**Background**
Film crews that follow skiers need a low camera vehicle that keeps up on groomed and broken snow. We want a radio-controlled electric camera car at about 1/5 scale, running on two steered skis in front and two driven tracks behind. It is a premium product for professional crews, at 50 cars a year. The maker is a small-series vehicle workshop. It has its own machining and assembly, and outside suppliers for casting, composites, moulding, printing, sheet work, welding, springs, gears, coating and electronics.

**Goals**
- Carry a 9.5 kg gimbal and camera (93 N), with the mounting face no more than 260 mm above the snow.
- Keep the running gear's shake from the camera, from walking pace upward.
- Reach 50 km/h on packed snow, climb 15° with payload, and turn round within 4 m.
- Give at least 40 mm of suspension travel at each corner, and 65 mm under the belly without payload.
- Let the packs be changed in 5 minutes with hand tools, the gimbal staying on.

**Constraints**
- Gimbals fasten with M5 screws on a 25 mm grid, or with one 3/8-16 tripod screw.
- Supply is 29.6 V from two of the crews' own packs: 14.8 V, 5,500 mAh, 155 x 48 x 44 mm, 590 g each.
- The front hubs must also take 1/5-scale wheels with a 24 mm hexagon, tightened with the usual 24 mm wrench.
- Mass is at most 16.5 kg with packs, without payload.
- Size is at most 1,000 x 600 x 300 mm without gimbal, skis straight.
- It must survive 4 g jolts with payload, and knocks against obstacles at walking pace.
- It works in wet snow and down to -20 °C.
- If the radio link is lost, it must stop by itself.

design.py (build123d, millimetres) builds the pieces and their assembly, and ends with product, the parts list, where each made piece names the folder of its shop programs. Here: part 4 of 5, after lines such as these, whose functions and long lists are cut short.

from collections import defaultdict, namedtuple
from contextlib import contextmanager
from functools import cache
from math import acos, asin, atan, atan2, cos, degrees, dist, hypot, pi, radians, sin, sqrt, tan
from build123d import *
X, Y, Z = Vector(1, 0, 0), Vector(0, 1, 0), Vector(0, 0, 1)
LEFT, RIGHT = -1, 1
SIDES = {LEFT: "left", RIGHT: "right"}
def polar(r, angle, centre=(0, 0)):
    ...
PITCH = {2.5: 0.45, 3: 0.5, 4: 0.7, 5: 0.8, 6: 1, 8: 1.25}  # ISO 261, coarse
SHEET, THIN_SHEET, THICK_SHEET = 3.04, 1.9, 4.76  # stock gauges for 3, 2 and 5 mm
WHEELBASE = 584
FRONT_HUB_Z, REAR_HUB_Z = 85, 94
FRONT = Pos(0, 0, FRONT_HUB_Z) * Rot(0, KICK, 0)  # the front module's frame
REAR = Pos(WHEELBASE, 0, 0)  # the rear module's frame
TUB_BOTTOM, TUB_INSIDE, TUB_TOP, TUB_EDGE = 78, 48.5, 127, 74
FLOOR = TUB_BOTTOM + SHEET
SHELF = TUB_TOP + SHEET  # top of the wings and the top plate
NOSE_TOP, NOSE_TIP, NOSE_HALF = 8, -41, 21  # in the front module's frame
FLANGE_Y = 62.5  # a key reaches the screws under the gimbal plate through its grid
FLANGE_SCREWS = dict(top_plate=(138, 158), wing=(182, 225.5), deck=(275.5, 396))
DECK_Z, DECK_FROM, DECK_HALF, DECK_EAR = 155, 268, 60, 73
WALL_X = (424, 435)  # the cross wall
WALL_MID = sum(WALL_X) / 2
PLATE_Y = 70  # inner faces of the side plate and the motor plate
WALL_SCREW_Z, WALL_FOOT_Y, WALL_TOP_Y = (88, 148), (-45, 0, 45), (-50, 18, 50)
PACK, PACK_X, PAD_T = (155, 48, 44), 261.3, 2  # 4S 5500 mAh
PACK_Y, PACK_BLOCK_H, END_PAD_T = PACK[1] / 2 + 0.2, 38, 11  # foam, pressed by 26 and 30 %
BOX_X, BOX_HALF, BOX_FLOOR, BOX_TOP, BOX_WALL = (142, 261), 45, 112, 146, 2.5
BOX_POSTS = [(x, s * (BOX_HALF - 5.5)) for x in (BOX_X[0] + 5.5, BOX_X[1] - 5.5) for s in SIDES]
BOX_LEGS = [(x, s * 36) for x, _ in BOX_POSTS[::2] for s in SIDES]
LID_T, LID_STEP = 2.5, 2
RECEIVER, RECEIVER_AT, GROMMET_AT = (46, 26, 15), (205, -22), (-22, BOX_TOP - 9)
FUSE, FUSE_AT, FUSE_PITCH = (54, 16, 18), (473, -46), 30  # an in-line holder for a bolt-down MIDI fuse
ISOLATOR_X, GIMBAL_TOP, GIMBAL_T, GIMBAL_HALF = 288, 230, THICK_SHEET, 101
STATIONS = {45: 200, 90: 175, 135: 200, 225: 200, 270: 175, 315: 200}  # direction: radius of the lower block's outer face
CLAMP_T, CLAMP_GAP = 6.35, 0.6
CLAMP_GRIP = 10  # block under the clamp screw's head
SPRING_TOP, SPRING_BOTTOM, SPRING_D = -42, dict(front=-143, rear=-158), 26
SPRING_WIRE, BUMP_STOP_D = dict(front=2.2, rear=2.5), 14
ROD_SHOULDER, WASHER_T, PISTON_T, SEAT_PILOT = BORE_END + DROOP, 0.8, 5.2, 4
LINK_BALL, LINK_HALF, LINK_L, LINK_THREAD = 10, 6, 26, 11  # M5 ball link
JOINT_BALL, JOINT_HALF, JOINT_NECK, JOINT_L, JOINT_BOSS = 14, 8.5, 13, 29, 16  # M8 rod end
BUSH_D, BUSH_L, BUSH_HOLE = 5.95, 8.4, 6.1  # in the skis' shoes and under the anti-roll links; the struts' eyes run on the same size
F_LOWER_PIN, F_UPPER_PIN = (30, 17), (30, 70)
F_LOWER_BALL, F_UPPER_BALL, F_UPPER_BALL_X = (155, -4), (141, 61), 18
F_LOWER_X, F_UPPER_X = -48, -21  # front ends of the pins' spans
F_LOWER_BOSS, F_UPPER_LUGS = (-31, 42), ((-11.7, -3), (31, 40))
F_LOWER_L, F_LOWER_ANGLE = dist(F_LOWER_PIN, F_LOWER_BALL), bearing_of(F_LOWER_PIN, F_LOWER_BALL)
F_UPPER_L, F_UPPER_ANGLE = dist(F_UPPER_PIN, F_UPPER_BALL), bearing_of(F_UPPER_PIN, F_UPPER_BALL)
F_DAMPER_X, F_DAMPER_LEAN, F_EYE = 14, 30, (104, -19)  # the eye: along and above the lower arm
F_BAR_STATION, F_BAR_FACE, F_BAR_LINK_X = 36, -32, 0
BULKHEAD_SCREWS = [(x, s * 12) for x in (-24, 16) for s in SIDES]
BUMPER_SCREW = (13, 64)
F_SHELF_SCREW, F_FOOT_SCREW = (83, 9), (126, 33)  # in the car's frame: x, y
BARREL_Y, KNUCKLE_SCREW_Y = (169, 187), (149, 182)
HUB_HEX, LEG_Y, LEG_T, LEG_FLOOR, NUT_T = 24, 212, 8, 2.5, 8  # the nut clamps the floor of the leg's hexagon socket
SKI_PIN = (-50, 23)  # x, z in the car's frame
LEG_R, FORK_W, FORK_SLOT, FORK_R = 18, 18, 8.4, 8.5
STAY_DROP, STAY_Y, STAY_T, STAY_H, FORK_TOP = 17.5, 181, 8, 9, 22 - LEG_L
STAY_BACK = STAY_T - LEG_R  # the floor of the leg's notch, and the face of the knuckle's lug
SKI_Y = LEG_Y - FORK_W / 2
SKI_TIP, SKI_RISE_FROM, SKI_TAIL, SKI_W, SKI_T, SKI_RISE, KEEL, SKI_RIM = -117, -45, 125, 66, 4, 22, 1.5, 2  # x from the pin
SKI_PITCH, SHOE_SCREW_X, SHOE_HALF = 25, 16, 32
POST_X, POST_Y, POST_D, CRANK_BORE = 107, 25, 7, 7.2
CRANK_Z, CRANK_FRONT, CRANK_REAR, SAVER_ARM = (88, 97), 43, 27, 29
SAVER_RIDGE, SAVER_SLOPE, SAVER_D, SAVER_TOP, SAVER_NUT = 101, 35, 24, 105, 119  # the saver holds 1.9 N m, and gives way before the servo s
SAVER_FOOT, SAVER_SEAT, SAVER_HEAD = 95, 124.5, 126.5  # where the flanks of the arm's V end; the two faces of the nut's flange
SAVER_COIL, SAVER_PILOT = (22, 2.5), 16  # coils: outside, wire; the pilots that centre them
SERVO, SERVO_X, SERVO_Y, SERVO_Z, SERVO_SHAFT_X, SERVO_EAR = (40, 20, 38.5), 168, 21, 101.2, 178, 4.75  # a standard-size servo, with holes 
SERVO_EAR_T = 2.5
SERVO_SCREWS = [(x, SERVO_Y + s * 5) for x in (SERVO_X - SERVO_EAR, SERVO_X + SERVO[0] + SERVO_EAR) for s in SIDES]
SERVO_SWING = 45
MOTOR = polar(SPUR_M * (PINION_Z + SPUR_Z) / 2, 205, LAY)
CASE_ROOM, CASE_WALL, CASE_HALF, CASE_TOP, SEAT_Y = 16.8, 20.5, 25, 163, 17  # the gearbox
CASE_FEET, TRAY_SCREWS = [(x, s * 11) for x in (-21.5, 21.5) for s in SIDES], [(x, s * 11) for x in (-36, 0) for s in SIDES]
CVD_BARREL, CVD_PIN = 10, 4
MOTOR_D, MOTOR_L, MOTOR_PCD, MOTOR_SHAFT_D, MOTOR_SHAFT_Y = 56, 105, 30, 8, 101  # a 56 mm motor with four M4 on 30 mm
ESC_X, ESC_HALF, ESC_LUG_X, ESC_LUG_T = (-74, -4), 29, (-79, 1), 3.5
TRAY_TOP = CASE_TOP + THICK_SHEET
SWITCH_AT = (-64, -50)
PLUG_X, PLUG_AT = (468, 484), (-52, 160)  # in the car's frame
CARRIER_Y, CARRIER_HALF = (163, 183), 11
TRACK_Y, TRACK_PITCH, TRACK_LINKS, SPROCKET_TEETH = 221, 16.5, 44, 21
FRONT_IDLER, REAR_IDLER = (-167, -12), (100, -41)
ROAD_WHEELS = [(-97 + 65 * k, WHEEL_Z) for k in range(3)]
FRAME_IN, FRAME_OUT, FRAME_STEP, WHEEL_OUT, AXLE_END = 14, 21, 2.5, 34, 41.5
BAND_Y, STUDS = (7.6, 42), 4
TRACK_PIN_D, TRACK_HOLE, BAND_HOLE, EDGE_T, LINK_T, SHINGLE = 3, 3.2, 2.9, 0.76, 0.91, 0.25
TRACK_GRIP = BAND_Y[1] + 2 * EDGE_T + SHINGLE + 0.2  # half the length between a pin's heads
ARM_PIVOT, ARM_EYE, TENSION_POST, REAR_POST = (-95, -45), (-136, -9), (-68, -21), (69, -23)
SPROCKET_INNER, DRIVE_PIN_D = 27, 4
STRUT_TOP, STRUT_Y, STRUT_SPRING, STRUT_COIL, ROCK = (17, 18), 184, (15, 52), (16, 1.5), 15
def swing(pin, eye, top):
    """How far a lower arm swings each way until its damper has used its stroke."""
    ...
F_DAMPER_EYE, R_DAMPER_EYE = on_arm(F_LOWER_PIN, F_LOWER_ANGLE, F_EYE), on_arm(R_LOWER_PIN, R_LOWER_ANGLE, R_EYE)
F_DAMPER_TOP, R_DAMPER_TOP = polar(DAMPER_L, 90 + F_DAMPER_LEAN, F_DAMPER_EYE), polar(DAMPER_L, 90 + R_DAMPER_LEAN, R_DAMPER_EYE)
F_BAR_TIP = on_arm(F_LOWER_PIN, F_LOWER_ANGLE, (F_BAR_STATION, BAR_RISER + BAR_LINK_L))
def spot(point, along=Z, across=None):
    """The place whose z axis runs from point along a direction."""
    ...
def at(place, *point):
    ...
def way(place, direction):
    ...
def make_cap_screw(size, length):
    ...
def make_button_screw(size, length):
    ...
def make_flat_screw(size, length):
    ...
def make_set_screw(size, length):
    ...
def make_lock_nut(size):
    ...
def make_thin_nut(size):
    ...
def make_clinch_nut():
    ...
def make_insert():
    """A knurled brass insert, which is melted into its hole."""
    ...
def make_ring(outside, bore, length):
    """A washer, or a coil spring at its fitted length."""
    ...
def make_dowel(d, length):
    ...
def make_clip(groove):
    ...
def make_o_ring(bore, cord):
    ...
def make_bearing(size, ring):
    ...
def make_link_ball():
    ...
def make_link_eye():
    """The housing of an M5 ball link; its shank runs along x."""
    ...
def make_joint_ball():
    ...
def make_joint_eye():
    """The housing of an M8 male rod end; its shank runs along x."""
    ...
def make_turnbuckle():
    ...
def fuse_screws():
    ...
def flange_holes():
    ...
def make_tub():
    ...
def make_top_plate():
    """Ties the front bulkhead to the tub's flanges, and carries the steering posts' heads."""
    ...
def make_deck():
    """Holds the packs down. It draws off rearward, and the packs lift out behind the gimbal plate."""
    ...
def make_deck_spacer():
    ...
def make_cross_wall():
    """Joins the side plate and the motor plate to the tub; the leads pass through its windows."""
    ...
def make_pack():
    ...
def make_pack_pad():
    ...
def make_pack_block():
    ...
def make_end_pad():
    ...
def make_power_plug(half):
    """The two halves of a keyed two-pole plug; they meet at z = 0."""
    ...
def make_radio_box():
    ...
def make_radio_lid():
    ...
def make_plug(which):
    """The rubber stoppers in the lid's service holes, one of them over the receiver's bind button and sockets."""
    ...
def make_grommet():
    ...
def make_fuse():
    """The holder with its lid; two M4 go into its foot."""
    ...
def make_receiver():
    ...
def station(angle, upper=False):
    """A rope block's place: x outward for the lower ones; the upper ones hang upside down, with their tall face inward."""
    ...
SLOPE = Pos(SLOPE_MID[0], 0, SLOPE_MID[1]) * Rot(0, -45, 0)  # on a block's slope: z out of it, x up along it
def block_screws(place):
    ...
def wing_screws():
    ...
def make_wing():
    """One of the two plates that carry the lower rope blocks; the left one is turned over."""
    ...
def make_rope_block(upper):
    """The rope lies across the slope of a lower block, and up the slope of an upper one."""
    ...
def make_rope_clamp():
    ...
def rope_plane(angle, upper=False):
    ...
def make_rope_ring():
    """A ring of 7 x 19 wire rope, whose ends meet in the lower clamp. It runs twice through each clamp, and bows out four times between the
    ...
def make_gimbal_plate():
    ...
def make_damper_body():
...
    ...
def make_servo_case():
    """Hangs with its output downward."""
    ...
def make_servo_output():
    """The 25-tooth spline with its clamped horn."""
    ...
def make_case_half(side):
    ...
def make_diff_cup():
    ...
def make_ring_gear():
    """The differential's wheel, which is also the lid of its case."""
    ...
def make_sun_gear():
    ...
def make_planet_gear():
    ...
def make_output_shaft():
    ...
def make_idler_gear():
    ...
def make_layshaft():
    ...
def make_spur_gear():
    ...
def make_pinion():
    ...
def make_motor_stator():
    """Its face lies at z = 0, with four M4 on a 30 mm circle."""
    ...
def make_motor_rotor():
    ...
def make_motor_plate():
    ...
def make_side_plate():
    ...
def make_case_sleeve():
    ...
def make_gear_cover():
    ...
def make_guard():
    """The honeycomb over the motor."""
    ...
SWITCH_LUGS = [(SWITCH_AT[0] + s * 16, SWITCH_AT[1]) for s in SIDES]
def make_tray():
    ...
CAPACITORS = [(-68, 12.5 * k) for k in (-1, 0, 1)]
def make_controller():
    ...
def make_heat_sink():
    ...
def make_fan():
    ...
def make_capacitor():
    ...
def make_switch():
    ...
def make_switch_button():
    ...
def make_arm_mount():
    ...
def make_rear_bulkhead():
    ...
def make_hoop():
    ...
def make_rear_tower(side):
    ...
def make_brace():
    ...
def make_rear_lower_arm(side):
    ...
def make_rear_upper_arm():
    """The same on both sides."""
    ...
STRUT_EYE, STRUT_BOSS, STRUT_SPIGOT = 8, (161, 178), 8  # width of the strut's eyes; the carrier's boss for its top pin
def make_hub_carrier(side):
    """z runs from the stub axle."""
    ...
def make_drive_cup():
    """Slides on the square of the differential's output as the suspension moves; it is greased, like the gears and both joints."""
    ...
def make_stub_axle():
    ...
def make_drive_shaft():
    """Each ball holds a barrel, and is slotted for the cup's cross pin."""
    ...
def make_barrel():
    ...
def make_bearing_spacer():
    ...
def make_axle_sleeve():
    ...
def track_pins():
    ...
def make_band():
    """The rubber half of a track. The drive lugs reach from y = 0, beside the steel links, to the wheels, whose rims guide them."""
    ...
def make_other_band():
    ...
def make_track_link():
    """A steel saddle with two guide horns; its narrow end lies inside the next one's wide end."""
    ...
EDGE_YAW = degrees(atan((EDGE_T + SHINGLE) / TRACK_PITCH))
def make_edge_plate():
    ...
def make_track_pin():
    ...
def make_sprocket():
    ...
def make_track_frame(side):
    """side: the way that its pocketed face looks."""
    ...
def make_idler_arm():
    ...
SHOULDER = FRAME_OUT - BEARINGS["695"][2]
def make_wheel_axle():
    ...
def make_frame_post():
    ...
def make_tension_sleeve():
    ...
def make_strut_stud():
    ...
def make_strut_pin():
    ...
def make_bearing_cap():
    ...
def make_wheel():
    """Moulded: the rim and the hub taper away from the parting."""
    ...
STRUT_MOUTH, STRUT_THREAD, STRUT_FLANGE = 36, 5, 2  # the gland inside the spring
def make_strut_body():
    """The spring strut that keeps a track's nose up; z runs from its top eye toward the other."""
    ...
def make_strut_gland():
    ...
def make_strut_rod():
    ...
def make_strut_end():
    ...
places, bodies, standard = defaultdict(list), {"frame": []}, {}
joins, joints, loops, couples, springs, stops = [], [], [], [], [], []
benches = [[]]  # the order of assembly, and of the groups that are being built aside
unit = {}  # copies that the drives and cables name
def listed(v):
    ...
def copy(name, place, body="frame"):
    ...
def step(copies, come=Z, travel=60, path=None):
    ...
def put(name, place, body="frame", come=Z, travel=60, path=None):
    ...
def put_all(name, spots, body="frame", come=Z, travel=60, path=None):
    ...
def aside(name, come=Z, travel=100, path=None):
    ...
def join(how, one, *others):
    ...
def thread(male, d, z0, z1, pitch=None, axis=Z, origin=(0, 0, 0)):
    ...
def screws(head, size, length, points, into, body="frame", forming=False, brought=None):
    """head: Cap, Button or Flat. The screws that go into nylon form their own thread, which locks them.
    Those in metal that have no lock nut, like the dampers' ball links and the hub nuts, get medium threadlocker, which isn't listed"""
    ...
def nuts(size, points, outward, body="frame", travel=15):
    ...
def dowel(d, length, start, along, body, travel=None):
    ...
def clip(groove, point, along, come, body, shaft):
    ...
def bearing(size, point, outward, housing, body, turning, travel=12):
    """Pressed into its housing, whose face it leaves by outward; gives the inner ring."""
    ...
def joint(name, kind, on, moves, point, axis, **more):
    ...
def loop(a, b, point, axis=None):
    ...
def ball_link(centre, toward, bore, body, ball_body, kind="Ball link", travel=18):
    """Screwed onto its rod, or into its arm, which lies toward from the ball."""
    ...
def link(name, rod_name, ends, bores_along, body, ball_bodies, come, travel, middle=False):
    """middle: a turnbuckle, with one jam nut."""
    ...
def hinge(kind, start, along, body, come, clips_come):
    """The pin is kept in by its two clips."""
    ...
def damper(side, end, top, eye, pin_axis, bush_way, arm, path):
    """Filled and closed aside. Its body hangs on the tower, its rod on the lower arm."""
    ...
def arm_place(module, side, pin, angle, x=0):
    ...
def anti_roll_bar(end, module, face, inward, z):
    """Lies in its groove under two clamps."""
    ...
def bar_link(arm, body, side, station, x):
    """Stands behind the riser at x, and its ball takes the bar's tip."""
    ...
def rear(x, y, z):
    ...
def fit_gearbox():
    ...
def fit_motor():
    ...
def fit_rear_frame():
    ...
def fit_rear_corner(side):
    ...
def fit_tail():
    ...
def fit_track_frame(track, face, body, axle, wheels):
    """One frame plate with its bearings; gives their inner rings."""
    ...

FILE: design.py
def fit_chain(track, body):
    """The track runs round its wheels, and is listed as standing on its frame, simplified
    Its bands are stretched on with the idler arm folded in, as a worn track is changed; "wound" stands for that"""
    bands = [copy(name, track * Pos(0, s * BAND_Y[0], 0), body) for name, s in (("Right band", RIGHT), ("Left band", LEFT))]
    benches[-1].append({"put": bands, "in_place": "wound"})
    pins = [at(track, u, 0, v) for (u, v), _ in track_pins()]
    edges = []
    for a, b in zip(pins, pins[1:] + pins[:1]):
        run = (b - a).normalized()
        place = spot((a + b) / 2, run.cross(Y) * -1, run)
        plates = [copy("Edge plate", place * Pos(0, s * (TRACK_GRIP - 0.1 - EDGE_T - SHINGLE / 2), 0) * Rot(0, 0, s * EDGE_YAW) * Rot(90, 0, 0), body) for s in SIDES]
        step([copy("Track link", place, body), *plates], way(place, Z) + run * (0 if b is pins[0] else 0.3), 22)
        edges.append(plates)
    for pin, plates in zip(put_all("Track pin", [spot(p, -Y) for p in pins], body, Y, 2 * TRACK_GRIP + 10), edges):
        join("stake", pin, *plates)
        join("press", pin, *bands)
    return bands


def fit_track(side):
    s = SIDES[side]
    body, axle, carrier, out = f"{s} track", f"{s} axle", f"{s} hub carrier", side * Y
    track, wheels = REAR * Pos(0, side * TRACK_Y, REAR_HUB_Z), [f"{s} {name}" for name in ("front road wheels", "middle road wheels", "rear road wheels", "rear idlers", "front idlers")]
    stations, on_track = [*ROAD_WHEELS, REAR_IDLER, FRONT_IDLER], lambda point, y=0: at(track, point[0], side * y, point[1])
    top, foot, strut = on_track(STRUT_TOP, STRUT_Y - TRACK_Y), on_track(REAR_POST, STRUT_Y - TRACK_Y), f"{s} strut"
    place, half = spot(top, foot - top, Y), BUSH_L / 2
    put("Axle sleeve", spot(on_track((0, 0), CARRIER_Y[1] - TRACK_Y), out), axle, out, 65)
    join("press", dowel(DRIVE_PIN_D, 16, on_track((-8, 0), DRIVE_PIN_D / 2 - SPROCKET_INNER), X, axle, 22), unit[axle])
    put("Strut pin", spot(top, -out), carrier, out, 25)
    with aside(strut, out, 20):
        put("Strut body", place, strut)
        piston = put("Strut rod", place, strut + " rod", foot - top, 25)
        gland = put("Strut gland", place, strut, foot - top, 25)
        spring = put("Strut spring", place * Pos(0, 0, STRUT_SPRING[0]), strut, foot - top, 40)
        eye = put("Strut end", place, strut + " rod", foot - top, 14)
        put("Strut stud", spot(foot, out), body, out, 14)
    screws("Cap", 4, 35, [top + out * half], -out, carrier)
    put("Wide washer M4", spot(on_track(STRUT_TOP, STRUT_BOSS[0] - TRACK_Y), -out), carrier, -out, 10)
    nuts(4, [on_track(STRUT_TOP, STRUT_BOSS[0] - 2 - TRACK_Y)], -out, carrier, 10)
    with aside(body, out, 70):
        rings = fit_track_frame(track, -side, body, axle, wheels)
        sprocket = put("Sprocket", spot(track.position, out, X), axle, out, 45)
        axles = step([copy("Wheel axle", spot(on_track(c), out), on) for c, on in zip(stations[:4], wheels)], out, 70)
        put("Frame post", spot(on_track(REAR_POST), out), body, out, 30)
        put("Tension sleeve", spot(on_track(TENSION_POST, -LINK_HALF), -out), body, out, 50)
        with aside(f"{s} idler arm", out, 50):
            arm = put("Idler arm", track, body)
            near = bearing("695", on_track(FRONT_IDLER, -SHOULDER), -out, arm, body, wheels[4])
            axles.append(put("Wheel axle", spot(on_track(FRONT_IDLER), out), wheels[4], out, 70))
            far = bearing("695", on_track(FRONT_IDLER, SHOULDER), out, arm, body, wheels[4], 30)
            link(f"{s} tensioner", "Turnbuckle", (on_track(ARM_EYE), on_track(TENSION_POST)), (Y, Y), body, (body, body), Z, 30, middle=True)
            screws("Button", 4, 25, [at(track, ARM_EYE[0], -FRAME_IN, ARM_EYE[1])], Y, body)
        put("Tension sleeve", spot(on_track(TENSION_POST, LINK_HALF), out), body, out, 20)
        with aside(f"{s} outer frame", out, 35):
            rings += fit_track_frame(track, side, body, axle, wheels)
        for ring, on in zip(rings + [near, far], 2 * [sprocket, *axles[:4]] + 2 * [axles[4]]):
            join("press", ring, on)
        screws("Button", 4, 16, [on_track(REAR_POST, FRAME_OUT)], -out, body)
        screws("Cap", 4, 50, [on_track(TENSION_POST, FRAME_OUT)], -out, body)
        nuts(4, [on_track(TENSION_POST, -FRAME_OUT)], -out, body)
        runners = {}
        for face in SIDES:
            screws("Flat", 4, 16, [at(track, ARM_PIVOT[0], face * FRAME_OUT, ARM_PIVOT[1])], -face * Y, body)
            runners[face] = step([copy("Wheel", spot(at(track, x, face * FRAME_OUT, z), face * Y, X), on) for (x, z), on in zip(stations, wheels)], face * Y, 25)
            for (x, z), on in zip(stations, wheels):
                nuts(5, [at(track, x, face * WHEEL_OUT, z)], face * Y, on)
        bands = fit_chain(track, body)
    put("Axle washer", spot(on_track((0, 0), FRAME_OUT), out), axle, out, 10)
    screws("Button", 6, 12, [on_track((0, 0), FRAME_OUT + 1.6)], -out, axle)
    screws("Button", 4, 35, [foot - out * half], out, body, brought=80 * X - 40 * out)
    joint(f"{s} track rock", "hinge", carrier, body, track.position, Y, range=[-ROCK, ROCK], holds_by="load", lifted=True)
    stops.extend({"joint": f"{s} track rock", "at": end, "between": [piece, gland]} for end, piece in ((-ROCK, eye), (ROCK, piston)))
    joint(strut, "hinge", carrier, strut, top, Y)
    joint(strut + " stroke", "slide", strut, strut + " rod", at(place, 0, 0, STRUT_MOUTH), way(place, Z))
    loop(strut + " rod", body, foot, Y)
    springs.append({"copy": spring, "from": [strut, listed(at(place, 0, 0, STRUT_SPRING[0]))], "to": [strut + " rod", listed(at(place, 0, 0, STRUT_SPRING[1]))]})
    for k, (centre, name) in enumerate(zip(stations, wheels)):
        joint(name, "hinge", body, name, on_track(centre), Y)
        couples.append({"follows": name, "drive": axle, "between": [runners[(RIGHT, LEFT)[k % 2]][k], sprocket], "belt": bands[k % 2]})


def fit_steering():
    posts = {s: Pos(POST_X, s * POST_Y, 0) for s in SIDES}
    put_all("Steering post", [post * Pos(0, 0, FLOOR) for post in posts.values()])
    screws("Flat", 4, 12, [at(post, 0, 0, TUB_BOTTOM) for post in posts.values()], Z)
    under = CRANK_Z[0] - SHEET - 0.26
    with aside("cranks", Z, 60):
        tube_copy = put("Saver tube", posts[RIGHT], "right crank")
        join("press", put("Right crank", posts[RIGHT], "right crank", Z, 45), tube_copy)
        put("Saver arm", posts[RIGHT], "right crank", Z, 45)
        put("Saver spring", posts[RIGHT] * Pos(0, 0, SAVER_TOP), "right crank", Z, 25)
        put("Saver nut", posts[RIGHT], "right crank", Z, 12)
        put("Cross link", Pos(POST_X + CRANK_REAR, 0, under + 0.13), "cross link", -Z, 20)
        put("Left crank", posts[LEFT], "left crank", Z, 20)
        for side in SIDES:
            put("Pivot bush", posts[side] * Pos(CRANK_REAR, 0, under), f"{SIDES[side]} crank", -Z, 10)
            screws("Button", 4, 12, [at(posts[side], CRANK_REAR, 0, under)], Z, f"{SIDES[side]} crank", forming=True)
    with aside("radio box", Z, 90):
        box = put("Radio box", Location())
        join("snap", put("Grommet", spot((BOX_X[1], *GROMMET_AT), X), come=X, travel=8), box)
        with aside("servo", -Z, 60):
            unit["servo"] = step([copy("Servo case", Location()), copy("Servo output", Pos(SERVO_SHAFT_X, SERVO_Y, 0), "servo horn")])
            link("drag link", "Drag rod", DRAG_ENDS, (Z, Z), "drag link", ("servo horn", "right crank"), -Y, 25)
            screws("Button", 4, 18, [DRAG_ENDS[0] + LINK_HALF * Z], -Z, "servo horn")
        screws("Button", 4, 12, [(x, y, BOX_FLOOR - SERVO_EAR_T) for x, y in SERVO_SCREWS], Z, forming=True)
        join("glue", put("Receiver", Pos(*RECEIVER_AT, BOX_FLOOR + 3), travel=45), box)
        lid = put("Radio lid", Pos(0, 0, BOX_TOP), travel=15)
        screws("Button", 3, 10, [(x, y, BOX_TOP + LID_T) for x, y in BOX_POSTS], -Z, forming=True)
        for name in ("Round plug", "Long plug"):
            join("press", put(name, Pos(0, 0, BOX_TOP + LID_T + LID_STEP), travel=10), lid)
    screws("Flat", 4, 14, [(x, y, TUB_BOTTOM) for x, y in BOX_LEGS], Z, forming=True)
    screws("Button", 4, 20, [DRAG_ENDS[1] + LINK_HALF * Z], -Z, "right crank", forming=True)
    joint("steering", "hinge", "frame", "servo horn", (SERVO_SHAFT_X, SERVO_Y, SERVO_Z), Z, range=[-SERVO_SWING, SERVO_SWING])
    joint("drag link", "ball", "servo horn", "drag link", DRAG_ENDS[0], Z)
    loop("drag link", "right crank", DRAG_ENDS[1])
    for side in SIDES:
        joint(f"{SIDES[side]} crank", "hinge", "frame", f"{SIDES[side]} crank", at(posts[side], 0, 0, SAVER_RIDGE), Z)
    joint("cross link", "hinge", "right crank", "cross link", at(posts[RIGHT], CRANK_REAR, 0, under + 1.5), Z)
    loop("cross link", "left crank", at(posts[LEFT], CRANK_REAR, 0, under + 1.5), Z)


def fit_nose():
    up = way(FRONT, Z)
    fit_steering()
    for side in SIDES:
        s, (inner, outer) = SIDES[side], tie_rod_ends(side)
        link(f"{s} tie rod", "Tie rod", (inner, outer), (Z, up), f"{s} tie rod", (f"{s} crank", f"{s} knuckle"), side * Y, 40)
        screws("Button", 4, 20, [inner + LINK_HALF * Z], -Z, f"{s} crank", forming=True)
        joint(f"{s} tie rod", "ball", f"{s} crank", f"{s} tie rod", inner, Z)
        loop(f"{s} tie rod", f"{s} knuckle", outer)
    put("Front bulkhead", FRONT, travel=70)
    screws("Flat", 4, 12, [at(FRONT, x, y, NOSE_TOP - SHEET) for x, y in BULKHEAD_SCREWS], up, forming=True)
    feet = [Vector(F_FOOT_SCREW[0], s * F_FOOT_SCREW[1], TUB_TOP) for s in SIDES]
    with aside("top plate", Z, 45):
        join("press", put("Top plate", Pos(0, 0, TUB_TOP)), *put_all("Clinch nut", [spot(p, -Z) for p in feet], come=-Z, travel=10))
    screws("Button", 4, 10, [(x, s * y, SHELF) for x, y in ((POST_X, POST_Y), *((x, FLANGE_Y) for x in FLANGE_SCREWS["top_plate"])) for s in SIDES], -Z)
    screws("Button", 4, 12, [(F_SHELF_SCREW[0], s * F_SHELF_SCREW[1], SHELF) for s in SIDES], -Z, forming=True)
    put("Front tower", FRONT, come=up, travel=40)
    screws("Button", 4, 16, [p + Z * (SHEET + 8) for p in feet], -Z)


def front_arms(side):
    """The places of the lower and the upper arm, and their balls."""
    lower, upper = arm_place(FRONT, side, F_LOWER_PIN, F_LOWER_ANGLE), arm_place(FRONT, side, F_UPPER_PIN, F_UPPER_ANGLE)
    return lower, upper, at(lower, 0, side * F_LOWER_L, 0), at(upper, F_UPPER_BALL_X, side * F_UPPER_L, 0)


def fit_front_arms():
    up, back = way(FRONT, Z), way(FRONT, X)
    for side, s in SIDES.items():
        lower, upper, knuckle, out = f"{s} front arm", f"{s} front upper arm", f"{s} knuckle", side * Y
        low_arm, up_arm, low_ball, up_ball = front_arms(side)
        top, eye = (at(FRONT, F_DAMPER_X, side * y, z) for y, z in (F_DAMPER_TOP, F_DAMPER_EYE))
        damper(side, "front", top, eye, back, back, lower, [(eye - top).normalized() * 25, out * 60])
        screws("Button", 5, 35, [at(FRONT, F_HOOD_FACE, side * F_DAMPER_TOP[0], F_DAMPER_TOP[1])], back, forming=True)
        with aside(upper, out, 70):
            put(f"{s.capitalize()} front upper arm", up_arm, upper)
            ball_link(up_ball, way(up_arm, -out), up, upper, knuckle, "Rod end")
        hinge("upper", at(up_arm, F_UPPER_X, 0, 0), back, "frame", -back, up)
        with aside(lower, 0.3 * out - up, 60):
            put(f"{s.capitalize()} front lower arm", low_arm, lower)
            ball_link(low_ball, way(low_arm, -out), up, lower, knuckle, "Rod end")
            bar_link(low_arm, lower, side, F_BAR_STATION, F_BAR_LINK_X)
        screws("Cap", 4, 65, [at(low_arm, F_EAR[0], side * F_EYE[0], F_EYE[1])], back, lower)
        nuts(4, [at(low_arm, F_EAR[1], side * F_EYE[0], F_EYE[1])], back, lower)
    anti_roll_bar("front", FRONT, F_BAR_FACE, 1, F_BAR_TIP[1])
    put("Front bumper", FRONT, come=-back, travel=50)
    screws("Button", 4, 12, [at(FRONT, F_UPPER_LUGS[0][0] - 4, s * BUMPER_SCREW[0], BUMPER_SCREW[1]) for s in SIDES], back, forming=True)
    for side in SIDES:
        hinge("long", at(front_arms(side)[0], F_LOWER_X, 0, 0), back, "frame", -back, side * Y)


def fit_front_corner(side):
    """The hub and its bearings are those of the wheel."""
    s, up, back, out = SIDES[side], way(FRONT, Z), way(FRONT, X), side * Y
    lower, upper, knuckle = f"{s} front arm", f"{s} front upper arm", f"{s} knuckle"
    low_arm, up_arm, low_ball, up_ball = front_arms(side)
    leg_frame = FRONT * LEG_FRAME
    hub = spot(FRONT.position, out, way(leg_frame, X))
    standard["Bearing 6901"] = {"bought": "BEARING 6901"}
    with aside(knuckle, out, 50):
        piece = put(f"{s.capitalize()} knuckle", FRONT, knuckle)
        for y, come in ((BARREL_Y[0] + 6, -out), (BARREL_Y[1] - 6, out)):
            join("press", put("Bearing 6901", spot(at(FRONT, 0, side * y, 0), come), knuckle, path=[come * 6.5, up * -35]), piece)
        clip(8, at(hub, 0, 0, BARREL_Y[0]), -out, -up, knuckle, put("Front hub", hub, knuckle, out, 30))
        screws("Button", 4, 8, [at(FRONT, -8, side * y, 18) for y in KNUCKLE_SCREW_Y], back, knuckle, forming=True)
    screws("Button", 5, 30, [low_ball - up * JOINT_HALF], up, knuckle, forming=True)
    screws("Button", 5, 30, [up_ball + up * JOINT_HALF], -up, knuckle, forming=True)
    screws("Button", 4, 20, [tie_rod_ends(side)[1] - up * LINK_HALF], up, knuckle, forming=True)
    ski, front = Pos(SKI_PIN[0], side * SKI_Y, SKI_PIN[1]), way(leg_frame, -X)
    with aside(f"{s} ski leg", out, 30):
        leg = put("Ski leg", leg_frame * Pos(0, side * LEG_Y, 0) * Rot(0, 0, 90 + 90 * side), knuckle)
        with aside(f"{s} ski", way(leg_frame, -Z), 30):
            put("Ski", ski, f"{s} ski")
            shoe = put("Shoe", ski, f"{s} ski", Z, 20)
            put("Hinge bush", spot(at(ski, 0, -side * FORK_SLOT / 2, 0), out), knuckle, out, 12)
            screws("Flat", 3, 12, [at(ski, k * SHOE_SCREW_X, 0, SOLE - SKI_T - KEEL + 0.5) for k in SIDES], Z, f"{s} ski", forming=True)
        screws("Cap", 4, 18, [at(ski, 0, side * FORK_W / 2, 0)], -out, knuckle)
    put("Hub nut", hub * Pos(0, 0, LEG_Y), knuckle, out, 14)
    stay = at(leg_frame, STAY_BACK, side * STAY_Y, -STAY_DROP)
    flipped = out.cross(way(leg_frame, -Z)).dot(front) < 0
    put("Leg stay", spot(stay + front * STAY_T * flipped, -front if flipped else front, out), knuckle, front, 15)
    screws("Button", 4, 18, [stay + front * STAY_T], -front, knuckle, forming=True)
    screws("Button", 4, 16, [stay + front * STAY_T + out * STAY_SCREWS[1][0]], -front, knuckle)
    joint(lower, "hinge", "frame", lower, low_arm.position, side * back, range=swing(F_LOWER_PIN, F_DAMPER_EYE, F_DAMPER_TOP), holds_by=unit[lower, "spring"], lifted=True)
    joint(upper, "hinge", "frame", upper, at(up_arm, F_UPPER_X + 5, 0, 0), side * back)
    joint(f"{s} kingpin", "ball", lower, knuckle, low_ball, (up_ball - low_ball).normalized())
    loop(upper, knuckle, up_ball)
    joint(f"{s} ski pitch", "hinge", knuckle, f"{s} ski", ski.position, Y, range=[-SKI_PITCH, SKI_PITCH], holds_by="load", lifted=True)
    stops.extend({"joint": f"{s} ski pitch", "at": k * SKI_PITCH, "between": [shoe, leg]} for k in SIDES)


def fit_electrics(tub):
    join("glue", put("Pack pad", Pos(PACK_X, 0, FLOOR)), tub)
    join("glue", put("End pad", spot((WALL_X[0], 0, FLOOR + 11), -X, Y), path=[-5 * X, 60 * Z]), unit["cross wall"])
    put_all("Pack", [Pos(PACK_X, s * PACK_Y, FLOOR + PAD_T) for s in SIDES], travel=80)
    put("Fuse", Pos(*FUSE_AT, FLOOR), travel=90)
    screws("Flat", 4, 8, [(x, y, TUB_BOTTOM) for x, y in fuse_screws()], Z)
    put("Tray", REAR * Pos(0, 0, CASE_TOP), path=[3 * Z, -X * 20, Z * 100])
    screws("Flat", 4, 10, [rear(x, y, TRAY_TOP) for x, y in TRAY_SCREWS], -Z)
    deck = REAR * Pos(0, 0, TRAY_TOP)
    step([copy(name, deck) for name in ("Controller", "Heat sink", "Fan")] + [copy("Capacitor", deck * Pos(x, y, 0)) for x, y in CAPACITORS], Z, 100)
    step([copy(name, deck * Pos(*SWITCH_AT, 0)) for name in ("Switch", "Switch button")], Z, 40)
    screws("Button", 3, 8, [at(deck, x, 0, ESC_LUG_T) for x in ESC_LUG_X], -Z)
    screws("Button", 3, 6, [at(deck, x, y, 2) for x, y in SWITCH_LUGS], -Z)
    for x in PLUG_X:
        step([copy(name, Pos(x, *PLUG_AT)) for name in ("Power socket", "Power plug")], Z, 60)


def fit_isolator():
    for side in SIDES:
        with aside(f"{SIDES[side]} wing", Z, 40):
            put("Wing", Pos(ISOLATOR_X, 0, TUB_TOP if side == RIGHT else SHELF) * Rot(90 - 90 * side, 0, 0))
            blocks = [station(a) for a in STATIONS if (a < 180) == (side == RIGHT)]
            put_all("Lower rope block", blocks, travel=20)
            screws("Button", 4, 10, [p - SHEET * Z for place in blocks for p in block_screws(place)], Z)
    screws("Button", 4, 10, [(x, s * FLANGE_Y, SHELF) for x in wing_screws() for s in SIDES], -Z)
    posts = [(x, s * FLANGE_Y) for x in FLANGE_SCREWS["deck"] for s in SIDES]
    put_all("Deck spacer", [Pos(x, y, SHELF) for x, y in posts], travel=40)
    with aside("deck", Z, 60):
        deck = put("Deck", Pos(0, 0, DECK_Z))
        join("glue", deck, *put_all("Pack block", [Pos(PACK_X + PACK[0] / 2, s * PACK_Y, DECK_Z - PACK_BLOCK_H) for s in SIDES], come=-Z, travel=10))
    screws("Button", 4, 40, [(x, y, DECK_Z + SHEET) for x, y in posts], -Z)
    put("Guard", REAR * Pos(0, 0, DECK_Z + SHEET), travel=30)
    screws("Button", 4, 12, [(WALL_MID, y, DECK_Z + SHEET + THIN_SHEET * (y > 0)) for y in WALL_TOP_Y], -Z)
    for angle in STATIONS:
        low, high = station(angle) * SLOPE, station(angle, True) * SLOPE
        put("Rope ring", rope_plane(angle), come=way(low, Z), travel=8)
        put("Rope clamp", low * Pos(0, 0, CLAMP_GAP), path=[way(low, Z) * 30, way(low, X) * 90])
        put("Rope clamp", high * Pos(0, 0, CLAMP_GAP) * Rot(0, 0, 90), path=[way(high, Z) * 28, way(high, X) * -90])
        put("Upper rope block", station(angle, True), come=way(high, -Z), travel=12)
        for place in (low, high):
            screws("Cap", 5, 16, [at(place, 0, 0, -CLAMP_GRIP)], way(place, Z))
    put("Gimbal plate", Pos(ISOLATOR_X, 0, GIMBAL_TOP), travel=40)
    screws("Flat", 4, 12, [p + GIMBAL_T * Z for a in STATIONS for p in block_screws(station(a, True))], -Z)


def fit_car():
    tub = put("Tub", Location())
    join("press", tub, *put_all("Clinch nut", [spot((x, y, TUB_TOP - SHEET), -Z) for x, y in flange_holes()], come=-Z, travel=10))
    fit_gearbox()
    fit_rear_frame()
    fit_motor()
    for side in SIDES:
        fit_rear_corner(side)
    fit_tail()
    fit_nose()
    fit_electrics(tub)
    fit_isolator()
    fit_front_arms()
    for side in SIDES:
        fit_front_corner(side)
        fit_track(side)


BLACK, DARK, GUNMETAL, BRIGHT = "#151517 paint", "#3a3835 paint", "#77726a paint", "aluminium"  # the colours of the anodising
NYLON, STAINLESS, ALLOY, SHEET_ALLOY, SHAFT_STEEL = "#2a2a28 plastic", "stainless steel 303", "aluminium 6061-T6", "aluminium 5052-H32", "alloy steel 42CrMo4"
MOTOR_NAME = "sealed brushless motor 56 x 105, 960 rpm/V, 29.6 V 200 A"
SERVO_NAME = "waterproof steering servo 35 kg cm, 7.4 V, 40 x 20 x 38.5, with 25 mm horn"
ESC_NAME = "brushless speed controller 8S 200 A with fan, 7.4 V 6 A regulator and low-voltage cut-out"
SWITCH_NAME = "sealed on/off switch for the controller, 7.4 V"
PLUG_NAME = "two-pole power connector XT90, 90 A, 200 A for short"
BLACK_LEAD, RED_LEAD = "black rubber", "#e03a28 plastic"


def made(folder, material, finish, **more):
    return {"folder": folder, "material": material, "finish": finish, **more}


def bought(name, material, finish, **more):
    return {"bought": name, "material": material, "finish": finish, **more}


def lead(d, finish, *points):
    points = [Vector(p) for p in points]
    ways = [(b - a).normalized() for a, b in zip(points[:1] + points, points[1:] + points[-1:])]
    through = [["frame", listed(p), listed(w)] for p, w in zip(points, ways)]
    return {"d": d, "finish": finish, "through": through[:1] + through[2:-2] + through[-1:]}  # the second and the last but one point only aim the ends


# Rails:
#   29.6 V, 90 A, 200 A for a few seconds: two 4S packs in series, through the two power plugs and a 100 A fuse in the positive lead, to the controller,
#     in 8 AWG silicone wire; the plugs are the isolator, and the controller's cut-out keeps the cells over 3.2 V
#   three phases, 200 A peak: from the controller's bridge to the sensorless motor, in 8 AWG; the controller brakes it, and there is no other brake
#   7.4 V, 6 A: from the controller's regulator, switched by the sealed button, along the throttle lead to the receiver, and from there to the servo (4 A stalled)
#   5 V, 0.2 A: the controller's own fan, inside that unit
#   stop: the receiver's fail-safe shuts the throttle when the radio link is lost, and the button cuts the 7.4 V
def cables():
    end, (a, b), (y, z) = PACK_X + PACK[0], PLUG_X, PLUG_AT
    front, back, level = WHEELBASE + ESC_X[0], WHEELBASE + ESC_X[1], TRAY_TOP + 9
    motor, socket = Vector(WHEELBASE + MOTOR[0], PLATE_Y - MOTOR_L, MOTOR[1]), Vector(RECEIVER_AT[0] + 16, RECEIVER_AT[1], BOX_FLOOR + RECEIVER[2] - 1)
    into = lambda x, s, half: [(x, y + s * 5, z + half * 30), (x, y + s * 5, z + half * 22)]
    leads = []
    for s, finish in ((-1, RED_LEAD), (1, BLACK_LEAD)):
        leads += [lead(5.5, finish, (end, -40 + s * 3.5, 106), (end + 8, -40 + s * 3.5, 106), (436, -50 + s * 3.5, 105), (452, -59 + s * 3.5, 103), (466, -57 + s * 4, 112), *into(a, s, -1)),
                  lead(5.5, finish, (end, 12 + s * 3.5, 122), (end + 8, 12 + s * 3.5, 126), (434, 9 + s * 3.5, 133), (447 + s * 3, -8, 146), (471 + s * 4, -31, 148), (480 + s * 3.5, -42, 130 + s * 2),
                       (481 + s * 3, y + s * 5, 123 + s * 4), *into(b, s, -1))]
    fuse = [Vector(FUSE_AT[0] + s * FUSE_PITCH / 2, FUSE_AT[1], FLOOR + FUSE[2]) for s in SIDES]
    leads += [lead(5.5, RED_LEAD, *into(a, -1, 1)[::-1], (472, -60, 200), (476, -66, 190), (478, -65.5, 135), (489, -60, 112), fuse[1] + (0, -4, 8), fuse[1]),
              lead(5.5, RED_LEAD, fuse[0], fuse[0] + (6, 0, 4), (480, -40, 105), (494, -39, 120), (494, -38, 165), (493, -34, 205), (488, -18, 226), (488, 10, 210), (494, 18, level + 8), (front - 8, 18, level), (front, 18, level)),
              lead(5.5, RED_LEAD, *into(a, 1, 1)[::-1], (463, -38, 204), (474, -38, 220), (484, -54, 208), *into(b, -1, 1)),
              lead(5.5, BLACK_LEAD, *into(b, 1, 1)[::-1], (483, -36, 199), (483, -20, 192), (492, -16, level + 2), (front - 8, -16, level), (front, -16, level))]
    for k in (-1, 0, 1):
        pole = motor + Vector(-8 - 3 * k, 0, 9 * k + 11)
        leads.append(lead(6, BLACK_LEAD, (back, 12 * k, level), (back + 8, 12 * k, level), (back + 26, 12 * k, level + 16), (back + 18, 11 * k, 216), (550, 9 * k - 6, 232 + 2 * k), (490, 8 * k - 24, 238 + 2 * k),
                          (448, 7 * k - 40, 214), (443, 7 * k - 52, 165), (pole.X - 6, 6 * k - 56, pole.Z + 14), pole - 8 * Y, pole))
    leads += [lead(2.5, BLACK_LEAD, (front, -25, level - 3), (front - 6, -25, level - 3), (496, -25, level - 4), (484, -26, 163), (450, -26, 155), (430, -30, 136), (385, -44, 134), (300, -44, 134), (274, *GROMMET_AT),
                   (BOX_X[1] - 1, *GROMMET_AT), (236, -22, 140), socket + 6 * Z, socket),
              lead(2.5, BLACK_LEAD, (SERVO_X + SERVO[0], SERVO_Y, 135), (SERVO_X + SERVO[0] + 5, SERVO_Y, 135), (232, 14, 138), (232, -8, 140), socket + 6 * Y + 6 * Z, socket + 6 * Y),
              lead(2.5, RED_LEAD, (532, -50, level - 2), (537, -50, level - 2), (545, -44, level), (548, -ESC_HALF - 5, level), (548, -ESC_HALF, level))]
    return leads


def scene(second, steering=0, bump=0):
    move = {"drive": 240 * second, "steering": SERVO_SWING * steering}
    for side, s in SIDES.items():
        arm, pitch = (20, 10) if bump == side else {0: (0, 0), side: (8.5, -3), -side: (1, 8)}[steering]
        move.update({f"{s} front arm": arm, f"{s} ski pitch": pitch, f"{s} rear arm": 14 * (bump == -side), f"{s} track rock": 6 * (bump == -side)})
    return {"move": move, "seconds": 1, "steady": True}


if __name__ == "__main__":
    fit_car()
    assembly = Compound(children=[
        *[place * make_tub() for place in places["Tub"]],  # Tub
        *[place * make_clinch_nut() for place in places["Clinch nut"]],  # Clinch nut
        *[place * make_arm_mount() for place in places["Arm mount"]],  # Arm mount
        *[place * make_flat_screw(4, 12) for place in places["Flat forming screw M4x12"]],  # Flat forming screw M4x12
        *[place * make_case_half(RIGHT) for place in places["Right case half"]],  # Right case half
        *[place * make_bearing("6803", "outer") for place in places["Bearing 6803 outer ring"]],  # Bearing 6803 outer ring
        *[place * make_bearing("6803", "inner") for place in places["Bearing 6803 inner ring"]],  # Bearing 6803 inner ring
        *[place * make_bearing("6900", "outer") for place in places["Bearing 6900 outer ring"]],  # Bearing 6900 outer ring
        *[place * make_bearing("6900", "inner") for place in places["Bearing 6900 inner ring"]],  # Bearing 6900 inner ring
        *[place * make_bearing("6800", "outer") for place in places["Bearing 6800 outer ring"]],  # Bearing 6800 outer ring
        *[place * make_bearing("6800", "inner") for place in places["Bearing 6800 inner ring"]],  # Bearing 6800 inner ring

        *[place * make_dowel(3, 12) for place in places["Dowel 3x12"]],  # Dowel 3x12
        *[place * make_diff_cup() for place in places["Differential cup"]],  # Differential cup
        *[place * make_o_ring(8, 1.8) for place in places["O-ring 8x1.8"]],  # O-ring 8x1.8
        *[place * make_output_shaft() for place in places["Output shaft"]],  # Output shaft
        *[place * make_dowel(3, 14) for place in places["Dowel 3x14"]],  # Dowel 3x14
        *[place * make_sun_gear() for place in places["Sun gear"]],  # Sun gear
        *[place * make_planet_gear() for place in places["Planet gear"]],  # Planet gear
        *[place * make_dowel(4, 14) for place in places["Dowel 4x14"]],  # Dowel 4x14
        *[place * make_ring_gear() for place in places["Ring gear"]],  # Ring gear
        *[place * make_cap_screw(3, 12) for place in places["Cap screw M3x12"]],  # Cap screw M3x12
        *[place * make_idler_gear() for place in places["Idler gear"]],  # Idler gear
        *[place * make_layshaft() for place in places["Layshaft"]],  # Layshaft
        *[place * make_case_half(LEFT) for place in places["Left case half"]],  # Left case half
        *[place * make_cap_screw(4, 30) for place in places["Cap screw M4x30"]],  # Cap screw M4x30
        *[place * make_clip(7) for place in places["E-clip 7"]],  # E-clip 7
        *[place * make_flat_screw(4, 8) for place in places["Flat screw M4x8"]],  # Flat screw M4x8
        *[place * make_rear_tower(LEFT) for place in places["Left rear tower"]],  # Left rear tower
        *[place * make_rear_tower(RIGHT) for place in places["Right rear tower"]],  # Right rear tower
        *[place * make_cap_screw(4, 75) for place in places["Cap screw M4x75"]],  # Cap screw M4x75
        *[place * make_lock_nut(4) for place in places["Lock nut M4"]],  # Lock nut M4
        *[place * make_brace() for place in places["Brace"]],  # Brace
        *[place * make_button_screw(4, 14) for place in places["Button forming screw M4x14"]],  # Button forming screw M4x14
        *[place * make_rear_upper_arm() for place in places["Rear upper arm"]],  # Rear upper arm
        *[place * make_joint_eye() for place in places["Rod end eye"]],  # Rod end eye
        *[place * make_joint_ball() for place in places["Rod end ball"]],  # Rod end ball
        *[place * make_hinge_pin("upper") for place in places["Upper hinge pin"]],  # Upper hinge pin
        *[place * make_clip(5) for place in places["E-clip 5"]],  # E-clip 5
        *[place * make_rear_bulkhead() for place in places["Rear bulkhead"]],  # Rear bulkhead
        *[place * make_cross_wall() for place in places["Cross wall"]],  # Cross wall
        *[place * make_insert() for place in places["Insert"]],  # Insert
        *[place * make_flat_screw(4, 14) for place in places["Flat forming screw M4x14"]],  # Flat forming screw M4x14
        *[place * make_motor_plate() for place in places["Motor plate"]],  # Motor plate
        *[place * make_motor_stator() for place in places["Motor stator"]],  # Motor stator
        *[place * make_motor_rotor() for place in places["Motor rotor"]],  # Motor rotor
        *[place * make_cap_screw(4, 12) for place in places["Cap screw M4x12"]],  # Cap screw M4x12
        *[place * make_button_screw(4, 18) for place in places["Button forming screw M4x18"]],  # Button forming screw M4x18
        *[place * make_side_plate() for place in places["Side plate"]],  # Side plate
        *[place * make_case_sleeve() for place in places["Case sleeve"]],  # Case sleeve
        *[place * make_cap_screw(4, 60) for place in places["Cap screw M4x60"]],  # Cap screw M4x60
        *[place * make_dowel(3, 20) for place in places["Dowel 3x20"]],  # Dowel 3x20
        *[place * make_spur_gear() for place in places["Spur gear"]],  # Spur gear
        *[place * make_ring(14, 4.3, 2) for place in places["Wide washer M4"]],  # Wide washer M4
        *[place * make_button_screw(4, 8) for place in places["Button screw M4x8"]],  # Button screw M4x8
        *[place * make_pinion() for place in places["Pinion"]],  # Pinion
        *[place * make_set_screw(5, 6) for place in places["Set screw M5x6"]],  # Set screw M5x6
        *[place * make_gear_cover() for place in places["Gear cover"]],  # Gear cover
        *[place * make_button_screw(4, 10) for place in places["Button screw M4x10"]],  # Button screw M4x10
        *[place * make_rear_lower_arm(LEFT) for place in places["Left rear lower arm"]],  # Left rear lower arm
        *[place * make_hinge_bush() for place in places["Hinge bush"]],  # Hinge bush
        *[place * make_bar_link() for place in places["Bar link"]],  # Bar link
        *[place * make_bar_ball() for place in places["Bar ball"]],  # Bar ball
        *[place * make_button_screw(4, 16) for place in places["Button forming screw M4x16"]],  # Button forming screw M4x16
        *[place * make_hinge_pin("long") for place in places["Long hinge pin"]],  # Long hinge pin
        *[place * make_drive_shaft() for place in places["Drive shaft"]],  # Drive shaft
        *[place * make_barrel() for place in places["Barrel"]],  # Barrel
        *[place * make_drive_cup() for place in places["Drive cup"]],  # Drive cup
        *[place * make_dowel(CVD_PIN, 22) for place in places["Dowel 4x22"]],  # Dowel 4x22
        *[place * make_stub_axle() for place in places["Stub axle"]],  # Stub axle
        *[place * make_hub_carrier(LEFT) for place in places["Left hub carrier"]],  # Left hub carrier
        *[place * make_bearing("6901", "outer") for place in places["Bearing 6901 outer ring"]],  # Bearing 6901 outer ring
        *[place * make_bearing("6901", "inner") for place in places["Bearing 6901 inner ring"]],  # Bearing 6901 inner ring
        *[place * make_bearing_spacer() for place in places["Bearing spacer"]],  # Bearing spacer
        *[place * make_hinge_pin("outer") for place in places["Outer hinge pin"]],  # Outer hinge pin
        *[place * make_button_screw(5, 30) for place in places["Button forming screw M5x30"]],  # Button forming screw M5x30
        *[place * make_damper_body() for place in places["Damper body"]],  # Damper body
        *[place * make_o_ring(5, 3.5) for place in places["O-ring 5x3.5"]],  # O-ring 5x3.5
        *[place * make_gland() for place in places["Gland"]],  # Gland
        *[place * make_damper_rod() for place in places["Damper rod"]],  # Damper rod
        *[place * make_ring(9, 4.3, WASHER_T) for place in places["Washer M4"]],  # Washer M4
        *[place * make_piston() for place in places["Piston"]],  # Piston
        *[place * make_collar() for place in places["Collar"]],  # Collar
        *[place * make_bladder() for place in places["Bladder"]],  # Bladder
        *[place * make_damper_cap() for place in places["Damper cap"]],  # Damper cap
        *[place * make_ring(SPRING_D, SPRING_D - 2 * SPRING_WIRE["rear"], SPRING_TOP - SPRING_BOTTOM["rear"]) for place in places["Rear spring"]],  # Rear spring
        *[place * make_ring(BUMP_STOP_D, 5, bump_stop_length("rear")) for place in places["Rear bump stop"]],  # Rear bump stop
        *[place * make_spring_seat("rear") for place in places["Rear spring seat"]],  # Rear spring seat
        *[place * make_link_eye() for place in places["Ball link eye"]],  # Ball link eye
        *[place * make_link_ball() for place in places["Ball link ball"]],  # Ball link ball
        *[place * make_eye_bush() for place in places["Eye bush"]],  # Eye bush
        *[place * make_button_screw(4, 30) for place in places["Button forming screw M4x30"]],  # Button forming screw M4x30
        *[place * make_button_screw(5, 40) for place in places["Button screw M5x40"]],  # Button screw M5x40
        *[place * make_lock_nut(5) for place in places["Lock nut M5"]],  # Lock nut M5
        *[place * make_rear_lower_arm(RIGHT) for place in places["Right rear lower arm"]],  # Right rear lower arm
        *[place * make_hub_carrier(RIGHT) for place in places["Right hub carrier"]],  # Right hub carrier
        *[place * make_bar("rear") for place in places["Rear anti-roll bar"]],  # Rear anti-roll bar
        *[place * make_bar_clamp() for place in places["Bar clamp"]],  # Bar clamp
        *[place * make_button_screw(3, 10) for place in places["Button forming screw M3x10"]],  # Button forming screw M3x10
        *[place * make_hoop() for place in places["Hoop"]],  # Hoop
        *[place * make_button_screw(4, 25) for place in places["Button forming screw M4x25"]],  # Button forming screw M4x25
        *[place * make_steering_post() for place in places["Steering post"]],  # Steering post
        *[place * make_flat_screw(4, 12) for place in places["Flat screw M4x12"]],  # Flat screw M4x12
        *[place * make_saver_tube() for place in places["Saver tube"]],  # Saver tube
        *[place * make_crank(RIGHT) for place in places["Right crank"]],  # Right crank
        *[place * make_saver_arm() for place in places["Saver arm"]],  # Saver arm
        *[place * make_ring(SAVER_COIL[0], SAVER_COIL[0] - 2 * SAVER_COIL[1], SAVER_SEAT - SAVER_TOP) for place in places["Saver spring"]],  # Saver spring
        *[place * make_saver_nut() for place in places["Saver nut"]],  # Saver nut
        *[place * make_cross_link() for place in places["Cross link"]],  # Cross link
        *[place * make_crank(LEFT) for place in places["Left crank"]],  # Left crank
        *[place * make_pivot_bush() for place in places["Pivot bush"]],  # Pivot bush
        *[place * make_button_screw(4, 12) for place in places["Button forming screw M4x12"]],  # Button forming screw M4x12
        *[place * make_radio_box() for place in places["Radio box"]],  # Radio box
        *[place * make_grommet() for place in places["Grommet"]],  # Grommet
        *[place * make_servo_case() for place in places["Servo case"]],  # Servo case
        *[place * make_servo_output() for place in places["Servo output"]],  # Servo output
        *[place * make_link_rod("drag") for place in places["Drag rod"]],  # Drag rod
        *[place * make_thin_nut(5) for place in places["Jam nut M5"]],  # Jam nut M5
        *[place * make_button_screw(4, 18) for place in places["Button screw M4x18"]],  # Button screw M4x18
        *[place * make_receiver() for place in places["Receiver"]],  # Receiver
        *[place * make_radio_lid() for place in places["Radio lid"]],  # Radio lid
        *[place * make_plug(0) for place in places["Round plug"]],  # Round plug
        *[place * make_plug(1) for place in places["Long plug"]],  # Long plug
        *[place * make_button_screw(4, 20) for place in places["Button forming screw M4x20"]],  # Button forming screw M4x20
        *[place * make_link_rod("tie") for place in places["Tie rod"]],  # Tie rod
        *[place * make_front_bulkhead() for place in places["Front bulkhead"]],  # Front bulkhead
        *[place * make_top_plate() for place in places["Top plate"]],  # Top plate
        *[place * make_front_tower() for place in places["Front tower"]],  # Front tower
        *[place * make_button_screw(4, 16) for place in places["Button screw M4x16"]],  # Button screw M4x16
        *[place * make_pack_pad() for place in places["Pack pad"]],  # Pack pad
        *[place * make_end_pad() for place in places["End pad"]],  # End pad
        *[place * make_pack() for place in places["Pack"]],  # Pack
        *[place * make_fuse() for place in places["Fuse"]],  # Fuse
        *[place * make_tray() for place in places["Tray"]],  # Tray
        *[place * make_flat_screw(4, 10) for place in places["Flat screw M4x10"]],  # Flat screw M4x10
        *[place * make_controller() for place in places["Controller"]],  # Controller
        *[place * make_heat_sink() for place in places["Heat sink"]],  # Heat sink
        *[place * make_fan() for place in places["Fan"]],  # Fan
        *[place * make_capacitor() for place in places["Capacitor"]],  # Capacitor
        *[place * make_switch() for place in places["Switch"]],  # Switch
        *[place * make_switch_button() for place in places["Switch button"]],  # Switch button
        *[place * make_button_screw(3, 8) for place in places["Button screw M3x8"]],  # Button screw M3x8
        *[place * make_button_screw(3, 6) for place in places["Button screw M3x6"]],  # Button screw M3x6
        *[place * make_power_plug(-1) for place in places["Power socket"]],  # Power socket
        *[place * make_power_plug(1) for place in places["Power plug"]],  # Power plug
        *[place * make_wing() for place in places["Wing"]],  # Wing
        *[place * make_rope_block(False) for place in places["Lower rope block"]],  # Lower rope block
        *[place * make_deck_spacer() for place in places["Deck spacer"]],  # Deck spacer
        *[place * make_deck() for place in places["Deck"]],  # Deck
        *[place * make_pack_block() for place in places["Pack block"]],  # Pack block
        *[place * make_button_screw(4, 40) for place in places["Button screw M4x40"]],  # Button screw M4x40
        *[place * make_guard() for place in places["Guard"]],  # Guard
        *[place * make_button_screw(4, 12) for place in places["Button screw M4x12"]],  # Button screw M4x12
        *[place * make_rope_ring() for place in places["Rope ring"]],  # Rope ring
        *[place * make_rope_clamp() for place in places["Rope clamp"]],  # Rope clamp
        *[place * make_rope_block(True) for place in places["Upper rope block"]],  # Upper rope block
        *[place * make_cap_screw(5, 16) for place in places["Cap screw M5x16"]],  # Cap screw M5x16
        *[place * make_gimbal_plate() for place in places["Gimbal plate"]],  # Gimbal plate
        *[place * make_ring(SPRING_D, SPRING_D - 2 * SPRING_WIRE["front"], SPRING_TOP - SPRING_BOTTOM["front"]) for place in places["Front spring"]],  # Front spring
        *[place * make_ring(BUMP_STOP_D, 5, bump_stop_length("front")) for place in places["Front bump stop"]],  # Front bump stop
        *[place * make_spring_seat("front") for place in places["Front spring seat"]],  # Front spring seat
        *[place * make_button_screw(5, 35) for place in places["Button forming screw M5x35"]],  # Button forming screw M5x35
        *[place * make_front_upper_arm(LEFT) for place in places["Left front upper arm"]],  # Left front upper arm
        *[place * make_front_lower_arm(LEFT) for place in places["Left front lower arm"]],  # Left front lower arm
        *[place * make_cap_screw(4, 65) for place in places["Cap screw M4x65"]],  # Cap screw M4x65
        *[place * make_front_upper_arm(RIGHT) for place in places["Right front upper arm"]],  # Right front upper arm
        *[place * make_front_lower_arm(RIGHT) for place in places["Right front lower arm"]],  # Right front lower arm
        *[place * make_bar("front") for place in places["Front anti-roll bar"]],  # Front anti-roll bar
        *[place * make_front_bumper() for place in places["Front bumper"]],  # Front bumper
        *[place * make_knuckle(LEFT) for place in places["Left knuckle"]],  # Left knuckle
        *[place * make_bearing("6901", "whole") for place in places["Bearing 6901"]],  # Bearing 6901
        *[place * make_front_hub() for place in places["Front hub"]],  # Front hub
        *[place * make_clip(8) for place in places["E-clip 8"]],  # E-clip 8
        *[place * make_button_screw(4, 8) for place in places["Button forming screw M4x8"]],  # Button forming screw M4x8
        *[place * make_ski_leg() for place in places["Ski leg"]],  # Ski leg
        *[place * make_ski() for place in places["Ski"]],  # Ski
        *[place * make_shoe() for place in places["Shoe"]],  # Shoe
        *[place * make_flat_screw(3, 12) for place in places["Flat forming screw M3x12"]],  # Flat forming screw M3x12
        *[place * make_cap_screw(4, 18) for place in places["Cap screw M4x18"]],  # Cap screw M4x18
        *[place * make_hub_nut() for place in places["Hub nut"]],  # Hub nut
        *[place * make_leg_stay() for place in places["Leg stay"]],  # Leg stay
        *[place * make_axle_sleeve() for place in places["Axle sleeve"]],  # Axle sleeve
        *[place * make_dowel(4, 16) for place in places["Dowel 4x16"]],  # Dowel 4x16
        *[place * make_strut_pin() for place in places["Strut pin"]],  # Strut pin
        *[place * make_strut_body() for place in places["Strut body"]],  # Strut body
        *[place * make_strut_rod() for place in places["Strut rod"]],  # Strut rod
        *[place * make_strut_gland() for place in places["Strut gland"]],  # Strut gland
        *[place * make_ring(STRUT_COIL[0], STRUT_COIL[0] - 2 * STRUT_COIL[1], STRUT_SPRING[1] - STRUT_SPRING[0]) for place in places["Strut spring"]],  # Strut spring
        *[place * make_strut_end() for place in places["Strut end"]],  # Strut end
        *[place * make_strut_stud() for place in places["Strut stud"]],  # Strut stud
        *[place * make_cap_screw(4, 35) for place in places["Cap screw M4x35"]],  # Cap screw M4x35
        *[place * make_track_frame(RIGHT) for place in places["Right track frame"]],  # Right track frame
        *[place * make_bearing("695", "outer") for place in places["Bearing 695 outer ring"]],  # Bearing 695 outer ring
        *[place * make_bearing("695", "inner") for place in places["Bearing 695 inner ring"]],  # Bearing 695 inner ring
        *[place * make_bearing_cap() for place in places["Bearing cap"]],  # Bearing cap
        *[place * make_button_screw(2.5, 8) for place in places["Button screw M2.5x8"]],  # Button screw M2.5x8
        *[place * make_sprocket() for place in places["Sprocket"]],  # Sprocket
        *[place * make_wheel_axle() for place in places["Wheel axle"]],  # Wheel axle
        *[place * make_frame_post() for place in places["Frame post"]],  # Frame post
        *[place * make_tension_sleeve() for place in places["Tension sleeve"]],  # Tension sleeve
        *[place * make_idler_arm() for place in places["Idler arm"]],  # Idler arm
        *[place * make_turnbuckle() for place in places["Turnbuckle"]],  # Turnbuckle
        *[place * make_button_screw(4, 25) for place in places["Button screw M4x25"]],  # Button screw M4x25
        *[place * make_track_frame(LEFT) for place in places["Left track frame"]],  # Left track frame
        *[place * make_cap_screw(4, 50) for place in places["Cap screw M4x50"]],  # Cap screw M4x50
        *[place * make_flat_screw(4, 16) for place in places["Flat screw M4x16"]],  # Flat screw M4x16
        *[place * make_wheel() for place in places["Wheel"]],  # Wheel
        *[place * make_band() for place in places["Right band"]],  # Right band
        *[place * make_other_band() for place in places["Left band"]],  # Left band
        *[place * make_edge_plate() for place in places["Edge plate"]],  # Edge plate
        *[place * make_track_link() for place in places["Track link"]],  # Track link
        *[place * make_track_pin() for place in places["Track pin"]],  # Track pin
        *[place * make_ring(18, 6.4, 1.6) for place in places["Axle washer"]],  # Axle washer
        *[place * make_button_screw(6, 12) for place in places["Button screw M6x12"]],  # Button screw M6x12
        *[place * make_button_screw(4, 35) for place in places["Button screw M4x35"]],  # Button screw M4x35
        *[place * make_knuckle(RIGHT) for place in places["Right knuckle"]],  # Right knuckle
    ])

    product = {
        "name": "Ski rover camera car",
        "yearly": 50,
        "pieces": {
            "Tub": made("tub", SHEET_ALLOY, BLACK),
            "Clinch nut": {"bought": "CLINCH M4"},
            "Arm mount": made("arm_mount", "PA12", NYLON),
            "Right case half": made("right_case_half", ALLOY, BLACK),
            "Differential cup": made("differential_cup", ALLOY, BRIGHT),
            "Output shaft": made("output_shaft", SHAFT_STEEL, "blackened steel"),
            "Sun gear": bought("stock bevel gear, module 1.25, 20 teeth, hardened", "steel", "blackened steel"),
            "Planet gear": bought("stock bevel gear, module 1.25, 10 teeth, hardened", "steel", "blackened steel"),
            "Ring gear": made("ring_gear", SHAFT_STEEL, "blackened steel"),
            "Idler gear": made("idler_gear", SHAFT_STEEL, "blackened steel"),
            "Layshaft": made("layshaft", SHAFT_STEEL, "blackened steel"),
            "Left case half": made("left_case_half", ALLOY, BLACK),
            "Left rear tower": made("left_rear_tower", "PA12", NYLON),
            "Right rear tower": made("right_rear_tower", "PA12", NYLON),
            "Brace": made("brace", SHEET_ALLOY, GUNMETAL),
            "Rear upper arm": made("rear_upper_arm", "PA12", NYLON),
            "Rod end eye": bought("male rod end M8, 5 mm bore, thread-forming shank", "aluminium", "#5e5c52 paint", threads=[thread(True, 8, JOINT_NECK, JOINT_L, -PITCH[8], X)]),
            "Rod end ball": bought("male rod end M8, 5 mm bore, thread-forming shank", "steel", "nickel"),
            "Upper hinge pin": made("upper_hinge_pin", STAINLESS, STAINLESS),
            "Rear bulkhead": made("rear_bulkhead", "PA12", NYLON),
            "Cross wall": made("cross_wall", "PA12", NYLON),
            "Insert": {"bought": "INSERT M4x8"},
            "Motor plate": made("motor_plate", ALLOY, BLACK),
            "Motor stator": bought(MOTOR_NAME, "aluminium", BLACK, grams=1020, threads=[thread(False, 4, 0, -9, origin=(*polar(MOTOR_PCD / 2, 90 * k), 0)) for k in range(4)]),
            "Motor rotor": bought(MOTOR_NAME, "steel", "steel", grams=35),
            "Side plate": made("side_plate", SHEET_ALLOY, BLACK),
            "Case sleeve": made("case_sleeve", ALLOY, BLACK),
            "Spur gear": made("spur_gear", SHAFT_STEEL, "blackened steel"),
            "Wide washer M4": bought("thick washer 4.3 x 14 x 2", "steel", "zinc steel"),
            "Pinion": made("pinion", SHAFT_STEEL, "blackened steel"),
            "Set screw M5x6": {"bought": "ISO4026 M5x6"},
            "Gear cover": made("gear_cover", ALLOY, BLACK),
            "Left rear lower arm": made("left_rear_lower_arm", "PA12", NYLON),
            "Hinge bush": made("hinge_bush", "phosphor bronze", "bronze"),
            "Bar link": made("bar_link", "PA12", NYLON),
            "Bar ball": bought("pivot ball 7.8 mm for a 3 mm anti-roll bar", "steel", "nickel"),
